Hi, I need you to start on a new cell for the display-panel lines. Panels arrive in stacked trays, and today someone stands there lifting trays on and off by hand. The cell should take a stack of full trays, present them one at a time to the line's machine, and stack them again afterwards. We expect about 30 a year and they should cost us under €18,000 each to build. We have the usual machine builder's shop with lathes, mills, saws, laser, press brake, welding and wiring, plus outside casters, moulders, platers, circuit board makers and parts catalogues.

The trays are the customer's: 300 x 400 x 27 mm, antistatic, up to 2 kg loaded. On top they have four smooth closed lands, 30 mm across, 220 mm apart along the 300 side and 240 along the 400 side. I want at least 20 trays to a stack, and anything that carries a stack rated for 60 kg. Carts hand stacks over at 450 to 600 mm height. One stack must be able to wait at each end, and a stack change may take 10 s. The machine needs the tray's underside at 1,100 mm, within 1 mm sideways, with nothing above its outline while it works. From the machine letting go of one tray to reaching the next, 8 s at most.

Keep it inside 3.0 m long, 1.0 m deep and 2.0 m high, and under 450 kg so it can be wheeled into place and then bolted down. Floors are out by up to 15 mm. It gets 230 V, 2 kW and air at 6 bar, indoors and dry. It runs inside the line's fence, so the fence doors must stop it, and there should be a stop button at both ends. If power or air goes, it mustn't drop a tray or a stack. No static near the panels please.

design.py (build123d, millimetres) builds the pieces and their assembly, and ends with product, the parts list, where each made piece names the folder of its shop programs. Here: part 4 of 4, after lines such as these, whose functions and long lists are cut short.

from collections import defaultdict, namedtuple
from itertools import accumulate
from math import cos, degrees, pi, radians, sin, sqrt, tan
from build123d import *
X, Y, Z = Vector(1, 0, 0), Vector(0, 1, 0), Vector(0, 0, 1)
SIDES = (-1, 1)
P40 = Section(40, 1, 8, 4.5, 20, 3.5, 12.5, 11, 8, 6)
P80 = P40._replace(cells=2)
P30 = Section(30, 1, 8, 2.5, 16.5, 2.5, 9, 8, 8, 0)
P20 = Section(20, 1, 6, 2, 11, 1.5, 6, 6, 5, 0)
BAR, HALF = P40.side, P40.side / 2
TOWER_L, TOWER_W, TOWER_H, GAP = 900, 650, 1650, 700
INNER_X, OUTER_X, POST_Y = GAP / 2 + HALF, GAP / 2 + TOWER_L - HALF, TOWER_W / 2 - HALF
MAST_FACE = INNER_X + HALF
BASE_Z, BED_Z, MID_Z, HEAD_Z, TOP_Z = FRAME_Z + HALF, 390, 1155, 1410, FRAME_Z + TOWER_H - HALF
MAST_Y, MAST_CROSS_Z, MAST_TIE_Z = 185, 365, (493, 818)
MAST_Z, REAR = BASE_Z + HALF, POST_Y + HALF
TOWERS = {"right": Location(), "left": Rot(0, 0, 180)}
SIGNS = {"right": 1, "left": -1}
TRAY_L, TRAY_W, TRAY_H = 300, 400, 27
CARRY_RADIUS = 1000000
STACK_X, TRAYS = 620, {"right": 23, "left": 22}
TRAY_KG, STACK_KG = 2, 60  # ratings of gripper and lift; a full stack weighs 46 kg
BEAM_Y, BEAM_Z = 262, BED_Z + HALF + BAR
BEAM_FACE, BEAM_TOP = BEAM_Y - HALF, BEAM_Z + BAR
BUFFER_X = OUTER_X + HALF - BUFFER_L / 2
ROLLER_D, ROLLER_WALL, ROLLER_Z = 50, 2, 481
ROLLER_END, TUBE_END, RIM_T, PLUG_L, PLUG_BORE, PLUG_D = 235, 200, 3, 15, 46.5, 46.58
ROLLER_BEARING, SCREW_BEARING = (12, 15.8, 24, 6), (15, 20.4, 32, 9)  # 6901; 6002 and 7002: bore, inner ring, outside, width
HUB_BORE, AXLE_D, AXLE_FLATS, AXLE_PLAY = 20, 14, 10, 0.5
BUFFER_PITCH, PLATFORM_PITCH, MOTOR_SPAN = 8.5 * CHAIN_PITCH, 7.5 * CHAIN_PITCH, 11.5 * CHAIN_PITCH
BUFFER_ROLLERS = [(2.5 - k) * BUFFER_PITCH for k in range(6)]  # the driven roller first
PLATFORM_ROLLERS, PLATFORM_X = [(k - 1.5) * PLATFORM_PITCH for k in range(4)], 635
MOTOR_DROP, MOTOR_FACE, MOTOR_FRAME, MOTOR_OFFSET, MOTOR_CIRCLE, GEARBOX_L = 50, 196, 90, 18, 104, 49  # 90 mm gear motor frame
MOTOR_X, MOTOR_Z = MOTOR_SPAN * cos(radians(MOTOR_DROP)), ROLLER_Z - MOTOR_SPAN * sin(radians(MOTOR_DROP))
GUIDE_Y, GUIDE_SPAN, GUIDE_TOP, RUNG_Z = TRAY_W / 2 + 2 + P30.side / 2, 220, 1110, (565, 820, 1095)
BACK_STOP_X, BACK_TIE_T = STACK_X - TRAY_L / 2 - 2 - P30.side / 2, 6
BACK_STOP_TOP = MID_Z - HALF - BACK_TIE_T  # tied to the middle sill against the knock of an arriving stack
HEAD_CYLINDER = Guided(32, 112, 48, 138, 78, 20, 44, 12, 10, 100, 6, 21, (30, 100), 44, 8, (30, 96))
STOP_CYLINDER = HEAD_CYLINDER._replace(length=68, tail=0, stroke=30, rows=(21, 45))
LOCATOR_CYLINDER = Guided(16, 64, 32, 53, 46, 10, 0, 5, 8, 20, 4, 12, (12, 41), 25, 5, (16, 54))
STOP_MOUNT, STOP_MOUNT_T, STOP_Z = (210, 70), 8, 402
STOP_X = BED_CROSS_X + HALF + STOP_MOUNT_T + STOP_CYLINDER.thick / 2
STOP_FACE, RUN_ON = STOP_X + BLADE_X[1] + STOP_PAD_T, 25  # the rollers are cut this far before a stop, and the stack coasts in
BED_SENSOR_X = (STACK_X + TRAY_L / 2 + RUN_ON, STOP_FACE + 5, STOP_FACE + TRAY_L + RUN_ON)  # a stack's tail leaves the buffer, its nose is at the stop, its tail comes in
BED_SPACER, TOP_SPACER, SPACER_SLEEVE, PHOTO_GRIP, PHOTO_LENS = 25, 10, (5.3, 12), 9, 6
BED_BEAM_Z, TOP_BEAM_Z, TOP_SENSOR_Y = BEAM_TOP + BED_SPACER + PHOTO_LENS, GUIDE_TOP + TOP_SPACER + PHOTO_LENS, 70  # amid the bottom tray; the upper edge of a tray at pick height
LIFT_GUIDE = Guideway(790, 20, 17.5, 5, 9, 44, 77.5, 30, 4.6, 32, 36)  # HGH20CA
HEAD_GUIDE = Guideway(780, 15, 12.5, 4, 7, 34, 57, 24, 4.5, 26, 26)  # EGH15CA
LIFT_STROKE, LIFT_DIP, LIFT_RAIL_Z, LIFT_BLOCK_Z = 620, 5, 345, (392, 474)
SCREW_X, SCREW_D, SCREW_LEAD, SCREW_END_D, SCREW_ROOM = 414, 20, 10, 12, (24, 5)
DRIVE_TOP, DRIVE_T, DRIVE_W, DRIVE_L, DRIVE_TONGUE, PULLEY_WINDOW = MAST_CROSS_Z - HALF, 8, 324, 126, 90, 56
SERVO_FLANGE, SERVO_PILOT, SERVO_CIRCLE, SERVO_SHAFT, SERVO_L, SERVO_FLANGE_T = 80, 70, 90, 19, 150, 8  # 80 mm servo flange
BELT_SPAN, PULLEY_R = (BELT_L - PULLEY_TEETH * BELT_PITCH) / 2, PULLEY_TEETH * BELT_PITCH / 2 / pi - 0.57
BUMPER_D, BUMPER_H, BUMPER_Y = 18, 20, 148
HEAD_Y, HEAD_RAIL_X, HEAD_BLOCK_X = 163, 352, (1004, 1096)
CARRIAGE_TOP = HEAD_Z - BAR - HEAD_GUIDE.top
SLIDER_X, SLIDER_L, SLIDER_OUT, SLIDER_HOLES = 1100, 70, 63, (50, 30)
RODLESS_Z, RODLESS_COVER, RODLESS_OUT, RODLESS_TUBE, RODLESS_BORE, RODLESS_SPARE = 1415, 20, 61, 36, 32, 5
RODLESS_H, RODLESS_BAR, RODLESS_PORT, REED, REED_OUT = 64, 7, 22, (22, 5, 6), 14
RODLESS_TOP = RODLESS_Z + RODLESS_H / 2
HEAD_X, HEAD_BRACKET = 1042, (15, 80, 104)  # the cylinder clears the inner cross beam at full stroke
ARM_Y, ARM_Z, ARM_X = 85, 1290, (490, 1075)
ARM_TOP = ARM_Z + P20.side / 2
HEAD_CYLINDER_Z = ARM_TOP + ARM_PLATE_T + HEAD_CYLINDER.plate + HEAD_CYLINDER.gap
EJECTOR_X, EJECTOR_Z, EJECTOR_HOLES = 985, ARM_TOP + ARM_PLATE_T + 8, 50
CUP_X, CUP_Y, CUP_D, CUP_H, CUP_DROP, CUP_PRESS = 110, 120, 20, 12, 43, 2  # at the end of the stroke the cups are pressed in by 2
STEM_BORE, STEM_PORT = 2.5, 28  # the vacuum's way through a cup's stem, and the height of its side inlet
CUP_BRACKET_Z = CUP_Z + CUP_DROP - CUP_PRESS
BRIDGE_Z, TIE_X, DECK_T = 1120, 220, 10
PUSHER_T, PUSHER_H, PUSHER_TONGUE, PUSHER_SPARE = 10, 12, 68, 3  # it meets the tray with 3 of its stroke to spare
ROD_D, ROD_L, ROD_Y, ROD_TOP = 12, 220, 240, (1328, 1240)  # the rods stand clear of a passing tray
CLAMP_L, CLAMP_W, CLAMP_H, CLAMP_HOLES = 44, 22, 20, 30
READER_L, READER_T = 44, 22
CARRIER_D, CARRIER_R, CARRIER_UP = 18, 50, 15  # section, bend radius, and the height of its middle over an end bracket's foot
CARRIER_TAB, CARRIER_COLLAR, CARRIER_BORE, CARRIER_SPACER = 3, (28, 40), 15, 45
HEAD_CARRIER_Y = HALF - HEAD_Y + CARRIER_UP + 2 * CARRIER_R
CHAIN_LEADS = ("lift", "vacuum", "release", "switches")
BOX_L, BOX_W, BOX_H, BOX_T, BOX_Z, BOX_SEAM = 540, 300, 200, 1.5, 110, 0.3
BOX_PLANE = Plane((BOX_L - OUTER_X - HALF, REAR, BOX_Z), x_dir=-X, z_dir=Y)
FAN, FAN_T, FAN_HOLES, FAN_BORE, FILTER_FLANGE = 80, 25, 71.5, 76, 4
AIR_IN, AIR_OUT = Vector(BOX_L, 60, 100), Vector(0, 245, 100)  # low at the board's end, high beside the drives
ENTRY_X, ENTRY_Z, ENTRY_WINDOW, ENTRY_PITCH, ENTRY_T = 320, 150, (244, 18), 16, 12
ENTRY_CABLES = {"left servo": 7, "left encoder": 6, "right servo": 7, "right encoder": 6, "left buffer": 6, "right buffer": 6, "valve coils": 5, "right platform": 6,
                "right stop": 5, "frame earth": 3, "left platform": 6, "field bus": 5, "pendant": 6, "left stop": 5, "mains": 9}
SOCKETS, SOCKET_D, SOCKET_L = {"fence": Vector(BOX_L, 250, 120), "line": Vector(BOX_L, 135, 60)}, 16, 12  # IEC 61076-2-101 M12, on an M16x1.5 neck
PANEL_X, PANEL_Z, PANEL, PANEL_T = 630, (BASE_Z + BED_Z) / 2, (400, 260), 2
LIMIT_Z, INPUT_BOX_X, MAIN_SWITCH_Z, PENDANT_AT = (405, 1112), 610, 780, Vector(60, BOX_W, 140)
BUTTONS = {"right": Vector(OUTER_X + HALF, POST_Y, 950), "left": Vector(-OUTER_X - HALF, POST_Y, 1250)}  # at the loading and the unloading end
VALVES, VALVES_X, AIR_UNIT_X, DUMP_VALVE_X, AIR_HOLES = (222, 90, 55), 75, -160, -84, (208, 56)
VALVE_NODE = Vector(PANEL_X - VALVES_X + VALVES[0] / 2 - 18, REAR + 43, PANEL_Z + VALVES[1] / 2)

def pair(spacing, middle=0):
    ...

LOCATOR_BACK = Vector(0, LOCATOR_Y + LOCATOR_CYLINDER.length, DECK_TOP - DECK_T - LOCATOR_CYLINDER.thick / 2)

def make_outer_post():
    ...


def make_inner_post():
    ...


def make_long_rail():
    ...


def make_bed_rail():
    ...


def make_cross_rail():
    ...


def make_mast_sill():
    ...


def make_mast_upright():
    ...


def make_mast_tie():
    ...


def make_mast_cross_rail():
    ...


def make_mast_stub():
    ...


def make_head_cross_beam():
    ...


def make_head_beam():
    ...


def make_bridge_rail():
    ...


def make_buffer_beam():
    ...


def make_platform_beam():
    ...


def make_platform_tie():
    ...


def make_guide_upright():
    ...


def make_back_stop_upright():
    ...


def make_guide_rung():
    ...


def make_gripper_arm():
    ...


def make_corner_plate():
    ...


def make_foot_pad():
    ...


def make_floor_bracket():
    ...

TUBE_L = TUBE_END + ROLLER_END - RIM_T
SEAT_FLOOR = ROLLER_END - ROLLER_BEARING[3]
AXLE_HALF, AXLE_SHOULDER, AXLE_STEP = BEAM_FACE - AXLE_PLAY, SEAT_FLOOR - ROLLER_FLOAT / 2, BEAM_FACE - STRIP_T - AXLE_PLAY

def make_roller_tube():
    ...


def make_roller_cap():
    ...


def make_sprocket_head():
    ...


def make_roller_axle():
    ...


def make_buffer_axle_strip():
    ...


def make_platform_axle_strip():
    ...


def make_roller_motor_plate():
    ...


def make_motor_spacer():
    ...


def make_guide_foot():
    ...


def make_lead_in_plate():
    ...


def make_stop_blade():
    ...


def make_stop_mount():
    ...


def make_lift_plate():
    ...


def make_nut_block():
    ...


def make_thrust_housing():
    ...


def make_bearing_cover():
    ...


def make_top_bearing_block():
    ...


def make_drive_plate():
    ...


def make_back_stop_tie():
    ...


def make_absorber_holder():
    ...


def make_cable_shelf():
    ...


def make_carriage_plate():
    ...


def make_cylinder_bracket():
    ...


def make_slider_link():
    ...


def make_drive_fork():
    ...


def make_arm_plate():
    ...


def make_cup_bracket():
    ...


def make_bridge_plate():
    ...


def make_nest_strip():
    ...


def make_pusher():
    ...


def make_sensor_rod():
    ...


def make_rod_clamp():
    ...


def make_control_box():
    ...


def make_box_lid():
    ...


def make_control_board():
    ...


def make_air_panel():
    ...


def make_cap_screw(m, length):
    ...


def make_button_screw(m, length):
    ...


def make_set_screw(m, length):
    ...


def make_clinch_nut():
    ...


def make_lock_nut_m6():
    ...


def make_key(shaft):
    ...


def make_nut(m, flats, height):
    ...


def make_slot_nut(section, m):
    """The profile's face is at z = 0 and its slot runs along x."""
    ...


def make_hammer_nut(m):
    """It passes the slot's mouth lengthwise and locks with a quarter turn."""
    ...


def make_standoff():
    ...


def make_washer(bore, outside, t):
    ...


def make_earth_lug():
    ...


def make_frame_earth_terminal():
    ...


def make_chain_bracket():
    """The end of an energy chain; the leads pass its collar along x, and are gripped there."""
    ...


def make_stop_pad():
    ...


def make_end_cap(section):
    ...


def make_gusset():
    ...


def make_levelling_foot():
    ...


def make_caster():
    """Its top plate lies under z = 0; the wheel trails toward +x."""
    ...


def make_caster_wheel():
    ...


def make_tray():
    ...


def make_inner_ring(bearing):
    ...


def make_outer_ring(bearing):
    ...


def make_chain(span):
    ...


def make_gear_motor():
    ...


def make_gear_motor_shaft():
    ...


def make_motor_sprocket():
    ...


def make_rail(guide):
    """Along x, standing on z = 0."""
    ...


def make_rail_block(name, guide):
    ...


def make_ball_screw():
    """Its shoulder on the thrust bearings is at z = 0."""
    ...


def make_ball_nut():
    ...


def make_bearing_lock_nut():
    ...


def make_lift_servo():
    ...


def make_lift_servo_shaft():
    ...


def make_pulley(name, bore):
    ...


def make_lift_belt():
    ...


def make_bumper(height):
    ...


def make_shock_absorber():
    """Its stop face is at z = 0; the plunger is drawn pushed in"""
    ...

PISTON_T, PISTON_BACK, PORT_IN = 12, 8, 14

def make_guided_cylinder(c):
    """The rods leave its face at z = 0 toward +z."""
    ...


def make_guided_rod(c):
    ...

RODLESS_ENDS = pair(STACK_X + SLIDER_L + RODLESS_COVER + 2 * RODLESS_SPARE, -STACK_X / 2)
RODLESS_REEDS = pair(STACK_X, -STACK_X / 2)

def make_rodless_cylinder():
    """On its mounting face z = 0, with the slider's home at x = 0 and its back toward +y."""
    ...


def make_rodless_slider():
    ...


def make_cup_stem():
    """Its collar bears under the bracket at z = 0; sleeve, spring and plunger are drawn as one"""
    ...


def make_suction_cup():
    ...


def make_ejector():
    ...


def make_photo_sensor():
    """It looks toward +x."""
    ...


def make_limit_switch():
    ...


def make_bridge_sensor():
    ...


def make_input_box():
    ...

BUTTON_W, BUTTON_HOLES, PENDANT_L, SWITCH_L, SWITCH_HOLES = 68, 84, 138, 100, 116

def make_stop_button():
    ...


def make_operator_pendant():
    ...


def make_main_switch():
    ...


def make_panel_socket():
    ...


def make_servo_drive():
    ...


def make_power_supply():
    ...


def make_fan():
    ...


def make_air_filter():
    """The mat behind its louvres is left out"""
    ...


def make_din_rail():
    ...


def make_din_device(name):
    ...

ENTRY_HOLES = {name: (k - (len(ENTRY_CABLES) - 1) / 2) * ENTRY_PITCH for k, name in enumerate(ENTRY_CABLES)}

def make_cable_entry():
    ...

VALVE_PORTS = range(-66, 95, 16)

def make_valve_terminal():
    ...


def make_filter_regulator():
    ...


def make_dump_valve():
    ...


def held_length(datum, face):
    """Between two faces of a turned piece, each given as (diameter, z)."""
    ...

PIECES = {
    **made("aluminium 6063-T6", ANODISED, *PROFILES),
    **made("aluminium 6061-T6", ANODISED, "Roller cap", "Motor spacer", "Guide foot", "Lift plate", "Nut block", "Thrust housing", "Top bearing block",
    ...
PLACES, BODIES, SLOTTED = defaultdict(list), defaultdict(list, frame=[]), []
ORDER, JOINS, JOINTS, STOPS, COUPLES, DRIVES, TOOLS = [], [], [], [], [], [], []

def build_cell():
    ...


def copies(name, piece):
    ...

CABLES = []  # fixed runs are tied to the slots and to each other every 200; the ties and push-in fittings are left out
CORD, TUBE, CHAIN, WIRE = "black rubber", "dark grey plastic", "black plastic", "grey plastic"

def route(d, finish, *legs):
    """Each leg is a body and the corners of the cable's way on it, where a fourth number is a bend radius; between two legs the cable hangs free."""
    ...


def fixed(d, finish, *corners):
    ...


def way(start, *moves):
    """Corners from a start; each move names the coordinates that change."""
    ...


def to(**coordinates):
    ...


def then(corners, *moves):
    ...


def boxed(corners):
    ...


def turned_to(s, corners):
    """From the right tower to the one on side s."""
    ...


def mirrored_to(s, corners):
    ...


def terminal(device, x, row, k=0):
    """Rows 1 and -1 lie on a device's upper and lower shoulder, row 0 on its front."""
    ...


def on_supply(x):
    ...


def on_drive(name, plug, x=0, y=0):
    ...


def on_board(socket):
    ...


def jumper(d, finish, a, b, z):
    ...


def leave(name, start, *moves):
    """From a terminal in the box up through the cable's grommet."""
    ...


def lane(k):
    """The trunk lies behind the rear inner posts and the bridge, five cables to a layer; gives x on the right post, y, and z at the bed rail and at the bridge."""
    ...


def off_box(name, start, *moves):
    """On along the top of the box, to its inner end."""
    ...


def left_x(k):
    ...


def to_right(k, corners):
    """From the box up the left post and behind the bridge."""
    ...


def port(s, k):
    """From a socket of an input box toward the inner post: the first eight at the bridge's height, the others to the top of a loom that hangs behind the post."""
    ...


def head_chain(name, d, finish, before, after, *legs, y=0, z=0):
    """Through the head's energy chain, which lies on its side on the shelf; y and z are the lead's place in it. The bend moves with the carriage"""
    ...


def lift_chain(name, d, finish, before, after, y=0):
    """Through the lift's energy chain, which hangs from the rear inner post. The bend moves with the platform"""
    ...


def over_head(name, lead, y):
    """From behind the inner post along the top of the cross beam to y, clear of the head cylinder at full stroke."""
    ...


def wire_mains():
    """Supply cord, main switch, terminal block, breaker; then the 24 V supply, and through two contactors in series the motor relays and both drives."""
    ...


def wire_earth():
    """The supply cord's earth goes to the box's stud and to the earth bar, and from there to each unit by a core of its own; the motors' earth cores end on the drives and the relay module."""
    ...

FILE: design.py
def wire_safety():
    """Stop buttons, pendant and fence go to the safety relay; it switches the contactors, the drives' torque and brakes, and the air."""
    def relay(x, row):
        return terminal("Safety relay", x, row)

    jumper(3, WIRE, on_supply(10), relay(-7, -1), 84)
    jumper(3, WIRE, relay(7, -1), on_board("safety"), 116)
    for k, name in enumerate(TOWERS):
        jumper(4, WIRE, relay(7 - 7 * k, -0.6), terminal("Contactor", 0, 0, k), 102 + 14 * k)
        jumper(5, WIRE, relay(-7, -0.6 - 0.15 * k), on_drive(name, "control", y=7), 184 + 6 * k)
    fence = SOCKETS["fence"] - X * SOCKET_L
    fixed(4, WIRE, *boxed(way(relay(7, 1), to(z=fence.Z), to(x=fence.X))))
    pendant = BOX_PLANE.from_local_coords(PENDANT_AT + Vector(PENDANT_L - BUTTON_W / 2, 26, 0))
    fixed(6, CORD, *then(leave("pendant", relay(7, 0) - Y * 4)[:-1], to(z=pendant.Z + 45), to(x=pendant.X - 25, y=pendant.Y), to(z=pendant.Z), to(x=pendant.X)))  # 5 m long
    right, left = (p + X * (26 if p.X > 0 else -26) for p in BUTTONS.values())
    fixed(5, CORD, *then(leave("left stop", relay(7, 0) - Y * 16, to(z=165), to(x=ENTRY_X + ENTRY_HOLES["left stop"]), to(y=245)), to(y=REAR + 4), to(x=left.X + 22), to(y=left.Y, z=520), to(z=left.Z - 110), to(x=left.X, z=left.Z - 60), to(z=left.Z - BUTTON_W / 2)))
    trunk = to_right(2, off_box("right stop", relay(7, 0) + Y * 8))[:-1]
    fixed(5, CORD, *then(trunk, to(x=750), to(x=820, z=MID_Z - 10), to(x=right.X), to(z=MID_Z - 60), to(y=right.Y, z=right.Z + 70), to(z=right.Z + BUTTON_W / 2)))
    fixed(5, CORD, *then(to_right(8, off_box("valve coils", relay(-5, 0) - Y * 5, to(z=160))), to(z=425), to(x=VALVE_NODE.X - 60), to(x=VALVE_NODE.X, y=VALVE_NODE.Y - 8), to(z=VALVE_NODE.Z)))
    fixed(4, CORD, *way(VALVE_NODE + X * 10, to(z=365), to(x=PANEL_X - DUMP_VALVE_X), to(z=PANEL_Z + 55)))


def wire_signals():
    jumper(3, WIRE, on_supply(25), on_board("supply"), 50)
    for pole in SIDES:
        jumper(2, WIRE, on_supply(-10 - 3 * pole), AIR_IN + Vector(-FAN_T / 2, -3 * pole, FAN / 2), 148)
    jumper(5, WIRE, terminal("Motor relay module", -10, -1), on_board("relays"), 122)
    for k, name in enumerate(TOWERS):
        jumper(4, WIRE, on_board(name + " drive"), on_drive(name, "control", y=-7), 190 + 5 * k)
    line = SOCKETS["line"] - X * SOCKET_L
    fixed(4, WIRE, *boxed(way(on_board("line"), to(z=line.Z), to(x=line.X - 25, y=line.Y), to(x=line.X))))
    fixed(5, CORD, *off_box("field bus", on_board("field bus"), to(z=132), to(x=ENTRY_X + ENTRY_HOLES["field bus"], y=240)), *then(port(-1, 8), to(z=BOX_Z + BOX_W + ENTRY_T + 30))[::-1])
    fixed(5, CORD, *port(-1, 9), *port(1, 8)[::-1])
    fixed(5, CORD, *then(port(1, 9), to(z=400), to(x=VALVE_NODE.X - 10), to(z=VALVE_NODE.Z)))

def wire_motors():
    socket, behind, height = SCREW_X + BELT_SPAN + SERVO_FLANGE / 2 + 14, MOTOR_FACE - 147, MOTOR_Z - MOTOR_OFFSET
    inward = MAST_FACE + 22  # between the right post and the air panel
    for name, s in SIGNS.items():
        for k, (plug, drop) in enumerate((("encoder", 110), ("servo", 60))):
            cable, z, start = f"{name} {plug}", DRIVE_TOP - DRIVE_T - drop, on_drive(name, plug, y=-8 * s)
            run = off_box(cable, start, to(z=181), to(x=ENTRY_X + ENTRY_HOLES[cable] - 60), to(x=ENTRY_X + ENTRY_HOLES[cable], z=ENTRY_Z + 10))
            run = then(to_right(5 + k, run), to(z=z), to(x=inward), to(y=54), to(x=socket + 50)) if s > 0 else then(run[:-1], to(x=-680 - 10 * k), to(z=z))
            fixed(ENTRY_CABLES[cable], CORD, *then(run, to(y=0), to(x=s * socket)))
        x, run = s * BUFFER_X + BUFFER_ROLLERS[0] - MOTOR_X, off_box(name + " buffer", terminal("Motor relay module", 35 + 10 * s, 0) + Y * 18, to(z=135))
        run = then(to_right(7, run), to(z=BED_Z - 26), to(x=inward), to(y=295), to(x=x - 100)) if s > 0 else then(run, to(z=330), to(y=270), to(x=x + 50))
        fixed(6, CORD, *then(run, to(y=behind - 30), to(x=x, z=height), to(y=behind)))
        x, run = PLATFORM_X + PLATFORM_ROLLERS[0] + MOTOR_X, off_box(name + " platform", terminal("Motor relay module", 35 + 10 * s, 0) - Y * (10 - 8 * s), to(z=100))
        run = then(to_right(9, run)[:-1], to(x=300), to(x=350, y=REAR + 22), to(x=MAST_FACE + CARRIER_UP)) if s > 0 else \
            then(to_right(4, run)[:-2], to(z=980), to(x=-MAST_FACE - CARRIER_UP, z=1030), to(y=REAR + 22, z=1090), to(z=lane(4)[3]))
        lift_chain(name, 6, CORD, run, [to(z=BEAM_TOP + 20), to(x=466), to(y=225), to(z=400), to(x=490, y=s * (behind - 30)), to(x=x, z=height), to(y=s * behind)], 2)


def wire_sensors(name, s):
    home = (BACK_STOP_X - 9, (GUIDE_SPAN + P30.side) / 2 + 3, BED_BEAM_Z + 10)
    on_mast = [[(BACK_STOP_X - 15, TOP_SENSOR_Y, TOP_BEAM_Z)], way(home, to(z=BACK_STOP_TOP - 8)),
               *(way((INNER_X - 10, MAST_Y - HALF - 12 + 4 * k, z), to(x=GAP / 2), to(z=MID_Z - HALF - 2)) for k, z in enumerate(LIMIT_Z))]
    for k, corners in enumerate(on_mast):  # along the sill and over the middle rail
        run = mirrored_to(s, then(corners, to(x=MAST_FACE + 6 + 4 * k), to(z=MID_Z), to(y=240), to(y=POST_Y - 30, z=MID_Z + HALF + 2), to(y=REAR + 6)))
        fixed(3, CORD, *run, *then(port(s, 5 - k), to(x=run[-1][0]))[::-1])
    for k, x, y, top, z in ((7, TIE_X - HALF, s, ROD_TOP[0], BRIDGE_Z + HALF + 2), (6, GAP / 2, -s, ROD_TOP[1], MID_Z + 15)):
        start, socket = (s * (x - 3), y * (ROD_Y - 18), top - (CLAMP_H + READER_L) / 2), then(port(s, k), to(x=s * 470))
        fixed(3, CORD, *way(start, to(z=z), to(y=REAR + 8), to(x=s * (450 - 5 * k), z=MID_Z - 16), to(y=socket[-1][1])), *socket[::-1])
    for k, place in enumerate(BED_SENSOR_X[::s]):
        x = place + (s - 1) * BUFFER_X
        plug = way((x + 10, BEAM_Y + 8, BED_BEAM_Z), to(x=x + 32)) if place == BED_SENSOR_X[0] else [(x, BEAM_Y + 15, BED_BEAM_Z)]
        run = then(plug, to(y=REAR - 12 + 4 * k), to(z=BED_Z + HALF + 2), to(x=s * (421 + 4 * k)))
        fixed(3, CORD, *run, *then(port(s, 12 + k), to(z=run[-1][2]), to(x=run[-1][0]))[::-1])
    fixed(4, CORD, *then(port(s, 11), to(z=342), to(x=s * 422), to(y=280), to(x=STOP_X + (s - 1) * BUFFER_X - 12), to(y=STOP_CYLINDER.width / 2)))
    if s > 0:
        fixed(3, CORD, *then(port(s, 10), to(z=392), to(x=PANEL_X - DUMP_VALVE_X, y=REAR + 80), to(z=PANEL_Z), to(y=REAR + PANEL_T + 64)))
    else:
        fixed(4, CORD, *then(port(s, 10), to(x=-120), to(x=-10, z=LOCATOR_BACK.Z), to(y=LOCATOR_BACK.Y)))

    reed = Vector(SLIDER_X + RODLESS_REEDS[0] - REED[0] / 2, HEAD_Y - HALF - REED_OUT, RODLESS_TOP + REED[1] / 2)
    run = over_head(name, "reeds", s * reed.Y + 20)
    fixed(3, CORD, *then(port(s, 1), to(x=s * 420), to(y=REAR + 2, z=MID_Z + 35), to(x=run[0][0])), *then(run, to(x=s * 415, y=s * reed.Y), to(x=s * (reed.X - 15), z=reed.Z), to(x=s * reed.X)))
    run = then(port(s, 0), to(x=s * 440 - 10)) + to_head_chain(name, "switches")
    head_chain(name, 5, CORD, turned_to(s, run), [to(x=1085, y=-76, z=1462), to(x=HEAD_X + 12), to(y=-HEAD_CYLINDER.width / 2)], z=3.5)
    switch = (EJECTOR_X, EJECTOR_HOLES / 2 + 8, EJECTOR_Z)
    route(3, CORD, (name + " carriage", *turned_to(s, way((HEAD_X - HEAD_CYLINDER.thick / 2, 20, CARRIAGE_TOP + 10), to(x=990), to(x=965, y=40), to(x=945)))),
          (name + " gripper", *turned_to(s, way((930, 60, EJECTOR_Z), to(x=switch[0]), to(y=switch[1])))))


def to_head_chain(name, lead):
    """Over the cross beam, and off it toward the chain's fixed end."""
    s = SIGNS[name]
    y = HEAD_CARRIER_Y - 2 * CARRIER_R + s * 7 * (CHAIN_LEADS.index(lead) - 1.5)
    return then(over_head(name, lead, s * y), to(x=s * (MAST_FACE + 8 + 6 * CHAIN_LEADS.index(lead))))


def pipe_air():
    """A twin tube for each cylinder is drawn as one"""

    def valve(n):
        return way((PANEL_X - VALVES_X - VALVE_PORTS[-1 - n], REAR + 24, VALVE_NODE.Z), to(z=VALVE_NODE.Z + 8))

    def to_post(n, k):
        """From valve n up the right post in lane k."""
        x, y, low, high = lane(k)
        return then(valve(n), to(y=y, z=low), to(x=x), to(z=high))

    regulator, dump, y = PANEL_X - AIR_UNIT_X, PANEL_X - DUMP_VALVE_X, REAR + 20
    fixed(8, TUBE, *way((regulator + 20, y, PANEL_Z), to(x=regulator + 55), to(z=210), to(x=regulator - 130, y=REAR + 130, z=4), to(y=REAR + 220)))
    fixed(8, TUBE, *way((regulator - 20, y, PANEL_Z), to(x=dump + 20)))
    fixed(8, TUBE, *way((dump - 20, y, PANEL_Z), to(x=PANEL_X - VALVES_X + VALVES[0] / 2)))
    fixed(6, TUBE, *way((regulator - 20, y + 24, PANEL_Z), to(x=regulator - 41), to(z=195), to(x=valve(4)[0][0], y=y), to(z=PANEL_Z - VALVES[1] / 2)))  # the ejectors' zone, ahead of the dump valve
    stop = (STOP_X, STOP_CYLINDER.width / 2, STOP_Z - STOP_CYLINDER.length + PORT_IN)
    fixed(6, TUBE, *way(valve(10)[0], to(z=stop[2]), to(x=stop[0]), to(y=stop[1])))
    fixed(6, TUBE, *then(to_post(9, 0), to(x=left_x(0)), to(z=stop[2] + 4), to(x=-412), to(y=290), to(x=stop[0] - 2 * BUFFER_X, z=stop[2]), to(y=stop[1])))
    fixed(6, TUBE, *then(to_post(0, 15), to(x=100), to(x=0, z=LOCATOR_BACK.Z), to(y=LOCATOR_BACK.Y)))
    for name, s, leads in (("right", 1, ("traverse", "lift", "vacuum", "release")), ("left", -1, ("release", "vacuum", "lift", "traverse"))):
        runs = {lead: then(to_post(1 + k, 16 + k)[:-1], to(z=MID_Z + 20)) if s > 0 else then(to_post(5 + k, 10 + k), to(x=left_x(4 - k)), to(z=MID_Z + 20)) for k, lead in enumerate(leads)}
        cover = (s * (SLIDER_X + RODLESS_ENDS[0] - RODLESS_COVER / 2), s * (HEAD_Y - HALF - RODLESS_OUT / 2), RODLESS_Z + RODLESS_PORT)
        fixed(6, TUBE, *then(runs["traverse"], to(z=MID_Z + 70)), *then(over_head(name, "traverse", cover[1] + 20), to(x=s * 408, y=cover[1]), to(x=cover[0], z=cover[2])))
        feeds = {lead: turned_to(s, runs[lead] + to_head_chain(name, lead)) for lead in leads if lead in CHAIN_LEADS}
        head_chain(name, 6, TUBE, feeds["lift"], [to(x=1090, y=-84, z=1440), to(x=HEAD_X, z=HEAD_CYLINDER_Z + HEAD_CYLINDER.length - PORT_IN), to(y=-HEAD_CYLINDER.width / 2)], z=-3)  # the twin tube has the lower half of the chain to itself
        for lead, side in (("vacuum", 1), ("release", -1)):
            beside = -65 + 2.5 * side
            down = [to(x=1105 + 5 * side, y=beside, z=1410), to(z=CARRIAGE_TOP + 10), to(x=945)]
            inlet = way((930, beside, EJECTOR_Z), to(x=EJECTOR_X - 5 * side), to(y=-EJECTOR_HOLES / 2 - 8))
            head_chain(name, 4, TUBE, feeds[lead], down, (name + " gripper", *turned_to(s, inlet)), y=-4.5 * side, z=2)
        for x in pair(2 * CUP_X, STACK_X):
            for side in SIDES:
                y = side * (ARM_Y - 14 - 5 * (x < STACK_X))
                start = (EJECTOR_X - 10, side * (14 - 6 * (x < STACK_X)), EJECTOR_Z)
                route(4, TUBE, (name + " gripper", *turned_to(s, way(start, to(x=940), to(x=890, y=y, z=ARM_TOP + 6), to(x=x + 30), to(y=side * CUP_Y), to(x=x + 4, z=CUP_BRACKET_Z + STEM_PORT)))))


def lay_cables():
    wire_mains()
    wire_earth()
    wire_safety()
    wire_signals()
    wire_motors()
    pipe_air()
    for name, s in SIGNS.items():
        wire_sensors(name, s)
        head_chain(name, CARRIER_D, CHAIN, [], [])  # each energy chain is drawn as a sleeve round its leads
        lift_chain(name, CARRIER_D, CHAIN, [], [])


def carried(x, z, tray="nest tray"):
    """The tray goes x toward the left and z along its slide."""
    return {tray + ".turn": degrees(x / CARRY_RADIUS), tray + ".slide": z}


def left_lift(z):
    """The empty platform rises, and the stack stays on the buffer."""
    return {"left lift": z, "left stack.turn": degrees(z / (CARRY_RADIUS + TRAY_L / 2))}


DOWN, ROLL_OUT = HEAD_CYLINDER.stroke, 2 * BUFFER_X - STOP_FACE - TRAY_L / 2 - STACK_X
ROLL_TURN = degrees(2 * ROLL_OUT / ROLLER_D)
# A tray change: the left lift finds its stack's top and sinks a pitch, the left head clears the nest and tops off that stack, and the right head leaves its tray in the nest.
# The full stack rolls out and its empty platform rises, while the right head picks the next tray and the right lift follows by a pitch.
SHOW = [
    {"move": {"left traverse": STACK_X, "left lift": TRAY_H, "bridge locator": LOCATOR_CYLINDER.stroke - PUSHER_SPARE, "right stack stop": STOP_CYLINDER.stroke, "left stack stop": STOP_CYLINDER.stroke}, "seconds": 1.3},
    {"move": {"left head lift": DOWN, "left lift": 0}, "seconds": 0.5},
    {"move": {"left head lift": 0, **carried(0, DOWN)}, "seconds": 0.5},
    {"move": {"left traverse": 0, "right traverse": STACK_X, **carried(STACK_X, DOWN)}, "seconds": 1.3},
    {"move": {"left head lift": DOWN, "right head lift": DOWN, **carried(STACK_X, 0)}, "seconds": 0.5},
    {"move": {"left head lift": 0, "right head lift": 0, "bridge locator": 0, **carried(0, DOWN, "held tray")}, "seconds": 0.5},
    {"move": {"right traverse": 0, **carried(STACK_X, DOWN, "held tray"), "left stack.slide": ROLL_OUT, **carried(STACK_X + ROLL_OUT, 0),
              "left platform feed": ROLL_TURN, "left buffer feed": -ROLL_TURN, "right buffer feed": -ROLL_TURN}, "seconds": 2},
    {"move": {"right head lift": DOWN, **carried(STACK_X, 0, "held tray"), **left_lift(70)}, "seconds": 0.5},
    {"move": {"right head lift": 0, **carried(STACK_X, DOWN, "held tray"), "top tray": DOWN, **left_lift(140)}, "seconds": 0.5},
    {"move": {"right lift": TRAY_H, "top tray": DOWN - TRAY_H, **left_lift(TRAYS["left"] * TRAY_H)}, "seconds": 3.1},
]

if __name__ == "__main__":
    build_cell()
    lay_cables()
    assembly = Compound(children=[
        *copies("Outer post", make_outer_post()),  # Outer post
        *copies("Inner post", make_inner_post()),  # Inner post
        *copies("Long rail", make_long_rail()),  # Long rail
        *copies("Bed rail", make_bed_rail()),  # Bed rail
        *copies("Cross rail", make_cross_rail()),  # Cross rail
        *copies("Mast sill", make_mast_sill()),  # Mast sill
        *copies("Mast upright", make_mast_upright()),  # Mast upright
        *copies("Mast tie", make_mast_tie()),  # Mast tie
        *copies("Mast cross rail", make_mast_cross_rail()),  # Mast cross rail
        *copies("Mast stub", make_mast_stub()),  # Mast stub
        *copies("Head cross beam", make_head_cross_beam()),  # Head cross beam
        *copies("Head beam", make_head_beam()),  # Head beam
        *copies("Bridge rail", make_bridge_rail()),  # Bridge rail
        *copies("Buffer beam", make_buffer_beam()),  # Buffer beam
        *copies("Platform beam", make_platform_beam()),  # Platform beam
        *copies("Platform tie", make_platform_tie()),  # Platform tie
        *copies("Guide upright", make_guide_upright()),  # Guide upright
        *copies("Back stop upright", make_back_stop_upright()),  # Back stop upright
        *copies("Guide rung", make_guide_rung()),  # Guide rung
        *copies("Gripper arm", make_gripper_arm()),  # Gripper arm
        *copies("Roller cap", make_roller_cap()),  # Roller cap
        *copies("Motor spacer", make_motor_spacer()),  # Motor spacer
        *copies("Guide foot", make_guide_foot()),  # Guide foot
        *copies("Lift plate", make_lift_plate()),  # Lift plate
        *copies("Nut block", make_nut_block()),  # Nut block
        *copies("Thrust housing", make_thrust_housing()),  # Thrust housing
        *copies("Top bearing block", make_top_bearing_block()),  # Top bearing block
        *copies("Carriage plate", make_carriage_plate()),  # Carriage plate
        *copies("Cylinder bracket", make_cylinder_bracket()),  # Cylinder bracket
        *copies("Slider link", make_slider_link()),  # Slider link
        *copies("Arm plate", make_arm_plate()),  # Arm plate
        *copies("Bridge plate", make_bridge_plate()),  # Bridge plate
        *copies("Pusher", make_pusher()),  # Pusher
        *copies("Rod clamp", make_rod_clamp()),  # Rod clamp
        *copies("Absorber holder", make_absorber_holder()),  # Absorber holder
        *copies("Corner plate", make_corner_plate()),  # Corner plate
        *copies("Foot pad", make_foot_pad()),  # Foot pad
        *copies("Floor bracket", make_floor_bracket()),  # Floor bracket
        *copies("Buffer axle strip", make_buffer_axle_strip()),  # Buffer axle strip
        *copies("Platform axle strip", make_platform_axle_strip()),  # Platform axle strip
        *copies("Roller motor plate", make_roller_motor_plate()),  # Roller motor plate
        *copies("Bearing cover", make_bearing_cover()),  # Bearing cover
        *copies("Drive plate", make_drive_plate()),  # Drive plate
        *copies("Back stop tie", make_back_stop_tie()),  # Back stop tie
        *copies("Sprocket head", make_sprocket_head()),  # Sprocket head
        *copies("Roller axle", make_roller_axle()),  # Roller axle
        *copies("Roller tube", make_roller_tube()),  # Roller tube
        *copies("Lead-in plate", make_lead_in_plate()),  # Lead-in plate
        *copies("Stop blade", make_stop_blade()),  # Stop blade
        *copies("Stop mount", make_stop_mount()),  # Stop mount
        *copies("Drive fork", make_drive_fork()),  # Drive fork
        *copies("Cup bracket", make_cup_bracket()),  # Cup bracket
        *copies("Cable shelf", make_cable_shelf()),  # Cable shelf
        *copies("Sensor rod", make_sensor_rod()),  # Sensor rod
        *copies("Control box", make_control_box()),  # Control box
        *copies("Box lid", make_box_lid()),  # Box lid
        *copies("Air panel", make_air_panel()),  # Air panel
        *copies("Nest strip", make_nest_strip()),  # Nest strip
        *copies("Control board", make_control_board()),  # Control board
        *copies("Cap screw M3x8", make_cap_screw(3, 8)),  # Cap screw M3x8
        *copies("Cap screw M4x14", make_cap_screw(4, 14)),  # Cap screw M4x14
        *copies("Cap screw M4x16", make_cap_screw(4, 16)),  # Cap screw M4x16
        *copies("Cap screw M4x25", make_cap_screw(4, 25)),  # Cap screw M4x25
        *copies("Cap screw M4x40", make_cap_screw(4, 40)),  # Cap screw M4x40
        *copies("Cap screw M5x16", make_cap_screw(5, 16)),  # Cap screw M5x16
        *copies("Cap screw M5x20", make_cap_screw(5, 20)),  # Cap screw M5x20
        *copies("Cap screw M5x25", make_cap_screw(5, 25)),  # Cap screw M5x25
        *copies("Cap screw M5x30", make_cap_screw(5, 30)),  # Cap screw M5x30
        *copies("Cap screw M5x45", make_cap_screw(5, 45)),  # Cap screw M5x45
        *copies("Cap screw M5x55", make_cap_screw(5, 55)),  # Cap screw M5x55
        *copies("Cap screw M6x16", make_cap_screw(6, 16)),  # Cap screw M6x16
        *copies("Cap screw M6x20", make_cap_screw(6, 20)),  # Cap screw M6x20
        *copies("Cap screw M6x25", make_cap_screw(6, 25)),  # Cap screw M6x25
        *copies("Cap screw M6x50", make_cap_screw(6, 50)),  # Cap screw M6x50
        *copies("Cap screw M6x55", make_cap_screw(6, 55)),  # Cap screw M6x55
        *copies("Cap screw M6x60", make_cap_screw(6, 60)),  # Cap screw M6x60
        *copies("Cap screw M6x70", make_cap_screw(6, 70)),  # Cap screw M6x70
        *copies("Cap screw M8x18", make_cap_screw(8, 18)),  # Cap screw M8x18
        *copies("Cap screw M8x20", make_cap_screw(8, 20)),  # Cap screw M8x20
        *copies("Cap screw M8x22", make_cap_screw(8, 22)),  # Cap screw M8x22
        *copies("Cap screw M8x35", make_cap_screw(8, 35)),  # Cap screw M8x35
        *copies("Cap screw M8x55", make_cap_screw(8, 55)),  # Cap screw M8x55
        *copies("Button screw M4x8", make_button_screw(4, 8)),  # Button screw M4x8
        *copies("Button screw M4x12", make_button_screw(4, 12)),  # Button screw M4x12
        *copies("Button screw M5x8", make_button_screw(5, 8)),  # Button screw M5x8
        *copies("Button screw M5x12", make_button_screw(5, 12)),  # Button screw M5x12
        *copies("Button screw M6x12", make_button_screw(6, 12)),  # Button screw M6x12
        *copies("Button screw M6x20", make_button_screw(6, 20)),  # Button screw M6x20
        *copies("Button screw M8x20", make_button_screw(8, 20)),  # Button screw M8x20
        *copies("Button screw M8x25", make_button_screw(8, 25)),  # Button screw M8x25
        *copies("Set screw M5x8", make_set_screw(5, 8)),  # Set screw M5x8
        *copies("Earth stud", make_button_screw(4, 12)),  # Earth stud
        *copies("Hub screw with thread lock", make_set_screw(5, 8)),  # Hub screw with thread lock
        *copies("Bracket screw with thread lock", make_cap_screw(4, 8)),  # Bracket screw with thread lock
        *copies("Blade screw with thread lock", make_button_screw(8, 16)),  # Blade screw with thread lock
        *copies("Strip screw with thread lock", make_button_screw(6, 12)),  # Strip screw with thread lock
        *copies("Nut M16", make_nut(16, 24, 14.8)),  # Nut M16
        *copies("Nut M4", make_nut(4, 7, 3.2)),  # Nut M4
        *copies("Earth nut", make_nut(4, 7, 3.2)),  # Earth nut
        *copies("Toothed lock washer", make_washer(4.3, 8, 0.5)),  # Toothed lock washer
        *copies("Earth lug", make_earth_lug()),  # Earth lug
        *copies("Retaining washer", make_washer(4.3, 12, 1)),  # Retaining washer
        *copies("Stem nut", make_nut(10, 16, 5)),  # Stem nut
        *copies("Standoff", make_standoff()),  # Standoff
        *copies("Clinch nut", make_clinch_nut()),  # Clinch nut
        *copies("Lock nut M6", make_lock_nut_m6()),  # Lock nut M6
        *copies("Absorber nut", make_nut(14, 21, 7)),  # Absorber nut
        *copies("Socket nut", make_nut(16, 24, 8)),  # Socket nut
        *copies("Top bearing inner ring", make_inner_ring(SCREW_BEARING)),  # Top bearing inner ring
        *copies("Top bearing outer ring", make_outer_ring(SCREW_BEARING)),  # Top bearing outer ring
        *copies("Roller bearing inner ring", make_inner_ring(ROLLER_BEARING)),  # Roller bearing inner ring
        *copies("Roller bearing outer ring", make_outer_ring(ROLLER_BEARING)),  # Roller bearing outer ring
        *copies("Key 4x4", make_key(12)),  # Key 4x4
        *copies("Key 6x6", make_key(19)),  # Key 6x6
        *copies("Frame earth terminal", make_frame_earth_terminal()),  # Frame earth terminal
        *copies("Chain bracket", make_chain_bracket()),  # Chain bracket
        *copies("Spacer sleeve 10", make_washer(*SPACER_SLEEVE, TOP_SPACER)),  # Spacer sleeve 10
        *copies("Spacer sleeve 25", make_washer(*SPACER_SLEEVE, BED_SPACER)),  # Spacer sleeve 25
        *copies("Spacer sleeve 45", make_washer(*SPACER_SLEEVE, CARRIER_SPACER)),  # Spacer sleeve 45
        *copies("Stop pad", make_stop_pad()),  # Stop pad
        *copies("Shock absorber", make_shock_absorber()),  # Shock absorber
        *copies("Slot nut 40 M8", make_slot_nut(P40, 8)),  # Slot nut 40 M8
        *copies("Slot nut 40 M6", make_slot_nut(P40, 6)),  # Slot nut 40 M6
        *copies("Slot nut 40 M5", make_slot_nut(P40, 5)),  # Slot nut 40 M5
        *copies("Slot nut 40 M4", make_slot_nut(P40, 4)),  # Slot nut 40 M4
        *copies("Slot nut 30 M5", make_slot_nut(P30, 5)),  # Slot nut 30 M5
        *copies("Slot nut 20 M4", make_slot_nut(P20, 4)),  # Slot nut 20 M4
        *copies("Hammer nut M5", make_hammer_nut(5)),  # Hammer nut M5
        *copies("Hammer nut M6", make_hammer_nut(6)),  # Hammer nut M6
        *copies("Post cap", make_end_cap(P40)),  # Post cap
        *copies("Beam cap", make_end_cap(P80)),  # Beam cap
        *copies("Gusset", make_gusset()),  # Gusset
        *copies("Levelling foot", make_levelling_foot()),  # Levelling foot
        *copies("Caster", make_caster()),  # Caster
        *copies("Caster wheel", make_caster_wheel()),  # Caster wheel
        *copies("Tray", make_tray()),  # Tray
        *copies("Motor chain", make_chain(MOTOR_SPAN)),  # Motor chain
        *copies("Buffer chain", make_chain(BUFFER_PITCH)),  # Buffer chain
        *copies("Platform chain", make_chain(PLATFORM_PITCH)),  # Platform chain
        *copies("Gear motor", make_gear_motor()),  # Gear motor
        *copies("Gear motor shaft", make_gear_motor_shaft()),  # Gear motor shaft
        *copies("Motor sprocket", make_motor_sprocket()),  # Motor sprocket
        *copies("Lift rail", make_rail(LIFT_GUIDE)),  # Lift rail
        *copies("Lift rail block", make_rail_block("Lift rail block", LIFT_GUIDE)),  # Lift rail block
        *copies("Head rail", make_rail(HEAD_GUIDE)),  # Head rail
        *copies("Head rail block", make_rail_block("Head rail block", HEAD_GUIDE)),  # Head rail block
        *copies("Ball screw", make_ball_screw()),  # Ball screw
        *copies("Ball nut", make_ball_nut()),  # Ball nut
        *copies("Thrust bearing inner ring", make_inner_ring(SCREW_BEARING)),  # Thrust bearing inner ring
        *copies("Thrust bearing outer ring", make_outer_ring(SCREW_BEARING)),  # Thrust bearing outer ring
        *copies("Bearing lock nut", make_bearing_lock_nut()),  # Bearing lock nut
        *copies("Lift servo", make_lift_servo()),  # Lift servo
        *copies("Lift servo shaft", make_lift_servo_shaft()),  # Lift servo shaft
        *copies("Servo pulley", make_pulley("Servo pulley", SERVO_SHAFT)),  # Servo pulley
        *copies("Screw pulley", make_pulley("Screw pulley", SCREW_END_D)),  # Screw pulley
        *copies("Lift belt", make_lift_belt()),  # Lift belt
        *copies("Bumper", make_bumper(BUMPER_H)),  # Bumper
        *copies("Lower bumper", make_bumper(BUMPER_H - LIFT_DIP)),  # Lower bumper
        *copies("Rodless cylinder", make_rodless_cylinder()),  # Rodless cylinder
        *copies("Rodless slider", make_rodless_slider()),  # Rodless slider
        *copies("Head cylinder", make_guided_cylinder(HEAD_CYLINDER)),  # Head cylinder
        *copies("Head cylinder rod", make_guided_rod(HEAD_CYLINDER)),  # Head cylinder rod
        *copies("Stop cylinder", make_guided_cylinder(STOP_CYLINDER)),  # Stop cylinder
        *copies("Stop cylinder rod", make_guided_rod(STOP_CYLINDER)),  # Stop cylinder rod
        *copies("Locator cylinder", make_guided_cylinder(LOCATOR_CYLINDER)),  # Locator cylinder
        *copies("Locator cylinder rod", make_guided_rod(LOCATOR_CYLINDER)),  # Locator cylinder rod
        *copies("Cup stem", make_cup_stem()),  # Cup stem
        *copies("Suction cup", make_suction_cup()),  # Suction cup
        *copies("Ejector", make_ejector()),  # Ejector
        *copies("Photo sensor", make_photo_sensor()),  # Photo sensor
        *copies("Limit switch", make_limit_switch()),  # Limit switch
        *copies("Bridge sensor", make_bridge_sensor()),  # Bridge sensor
        *copies("Input box", make_input_box()),  # Input box
        *copies("Emergency stop button", make_stop_button()),  # Emergency stop button
        *copies("Operator pendant", make_operator_pendant()),  # Operator pendant
        *copies("Main switch", make_main_switch()),  # Main switch
        *copies("Panel socket", make_panel_socket()),  # Panel socket
        *copies("Servo drive", make_servo_drive()),  # Servo drive
        *copies("Power supply", make_power_supply()),  # Power supply
        *copies("Fan", make_fan()),  # Fan
        *copies("Air filter", make_air_filter()),  # Air filter
        *copies("DIN rail", make_din_rail()),  # DIN rail
        *copies("Motor relay module", make_din_device("Motor relay module")),  # Motor relay module
        *copies("Safety relay", make_din_device("Safety relay")),  # Safety relay
        *copies("Contactor", make_din_device("Contactor")),  # Contactor
        *copies("Circuit breaker", make_din_device("Circuit breaker")),  # Circuit breaker
        *copies("Terminal block", make_din_device("Terminal block")),  # Terminal block
        *copies("Earth bar", make_din_device("Earth bar")),  # Earth bar
        *copies("Cable entry", make_cable_entry()),  # Cable entry
        *copies("Valve terminal", make_valve_terminal()),  # Valve terminal
        *copies("Filter regulator", make_filter_regulator()),  # Filter regulator
        *copies("Dump valve", make_dump_valve()),  # Dump valve
    ])

    product = {
        "name": "Twin-tower tray stacking loader and unloader cell",
        "yearly": 30,
        "pieces": PIECES,
        "bodies": BODIES,
        "joins": JOINS,
        "tolerances": {"Roller tube": held_length((ROLLER_D - 1, 0), (ROLLER_D - 1, TUBE_L)),
                       "Sprocket head": held_length((ROLLER_D - 1, 0), (HUB_BORE + 1, SEAT_FLOOR - TUBE_END)),
                       "Roller axle": held_length((AXLE_D - 1, -AXLE_SHOULDER), (AXLE_D - 1, AXLE_SHOULDER))},
        # The ranges are the whole strokes. The controller lowers a head only at the ends of its traverse, lets one head at a time over the bridge, and sets a tray down only
        # in an empty nest; it stops a rising stack at the top-tray sensor and a rolling one at the bed sensors, and runs a platform's rollers only at bed height
        "joints": JOINTS,
        "stops": STOPS,
        "couples": COUPLES,
        "drives": DRIVES,
        "tools": TOOLS,
        # Rails
        #   230 V, 9 A: cord 3 x 1.5 mm2, main switch, terminal block, breaker C16; from there to the 24 V supply, and through two contactors in series to the drives and the
        #     motor relays (1 A fuses); live and neutral are single cores of 1.5 mm2
        #   Earth, 1.5 mm2: terminal block to the box's stud (on to the lid) and to the earth bar; from that a core each to both drives, the 24 V supply, the relay module and the left tower
        #     (on to the right one, and through the energy chains to both platforms); each motor cable has an earth core; a short core joins the bridge plate to the right tower
        #   24 V, 4.5 A: power supply; to the safety relay (with contactor coils, brakes and valve coils 2 A), the fan, and the board (fuse 2 A), which feeds relay coils, sensors,
        #     the valve node and the ejectors' valves
        #   5 V, 0.5 A: converter on the board; controller and RS-485 ports
        #   Air, 6 bar: filter regulator, soft-start and dump valve, the cylinders' valves; the ejectors' valves are fed ahead of the dump valve
        # Loads and inputs, for each tower
        #   Lift servo (4.2 A, 13 A peak) and its brake (24 V, 0.4 A): servo drive (5 A, 15 A peak) and its brake output, 7 mm cable
        #   Lift encoder: the servo drive's encoder plug, 6 mm cable; the drive hangs on the board's drive plug, 4 mm cable
        #   Buffer and platform gear motors (0.4 A each): a forward and a reverse relay each, switched by the board's relay plug; 6 mm cable, to the platform in the lift's chain
        #   Three bed sensors, the home and the top-tray sensor, the lift's two limit switches, two bridge sensors, the reed switches of traverse and stack stop: the tower's input box
        #   Head cylinder's reed switches and the vacuum switch: the input box, 5 mm cable in the head's chain and 3 mm on to the gripper
        #   Stack stop, traverse, head lift: a 5/2 valve and a 6 mm twin tube each
        #   Ejector: a latching 3/2 valve for suction, and a spring-return 3/2 valve whose air opens the release valve and blows the tray off; a 4 mm tube each
        # Once
        #   Bridge locator: the seventh 5/2 valve; its reed switches go to the left input box, the air's pressure switch to the right one
        #   Input boxes and valve terminal: the board's field bus plug (24 V and RS-485), 5 mm cable from one to the next; the line's controller: the line socket, on the board's line plug
        #   Fan (0.1 A): straight from the 24 V supply, two leads; it blows filtered air in at the board's end, which leaves past the drives
        #   Two stop buttons, the pendant's stop and the fence socket: in series on both channels of the safety relay; only the pendant's reset button arms it, through the mirror
        #     contacts of both contactors
        #   The pendant's start button: two cores of the pendant's cable, then of the 3 mm cable to 24 V and the second input of the board's safety plug; a reset alone starts nothing
        #   The safety relay drops both contactors (4 mm cables), both torque-off channels and the brake supply of each drive (5 mm), and the dump valve with the coils of the
        #     cylinders' valves (5 mm), and reports to the board's safety plug; the cylinders are vented, and the cups keep their tray
        #   The cell has no guards of its own: it runs only inside the line's fence, whose door switches plug into the fence socket
        "cables": CABLES,
        "order": ORDER,
        "show": SHOW,
        "carries": [{"on": [f"Roller tube-{k + 1}" for k in range(len(PLATFORM_ROLLERS))], "newtons": 10 * STACK_KG}],
        "spec": {"grams": 400000, "size": [2670, None, 1800], "volts": 230, "watts": 2000},
    }
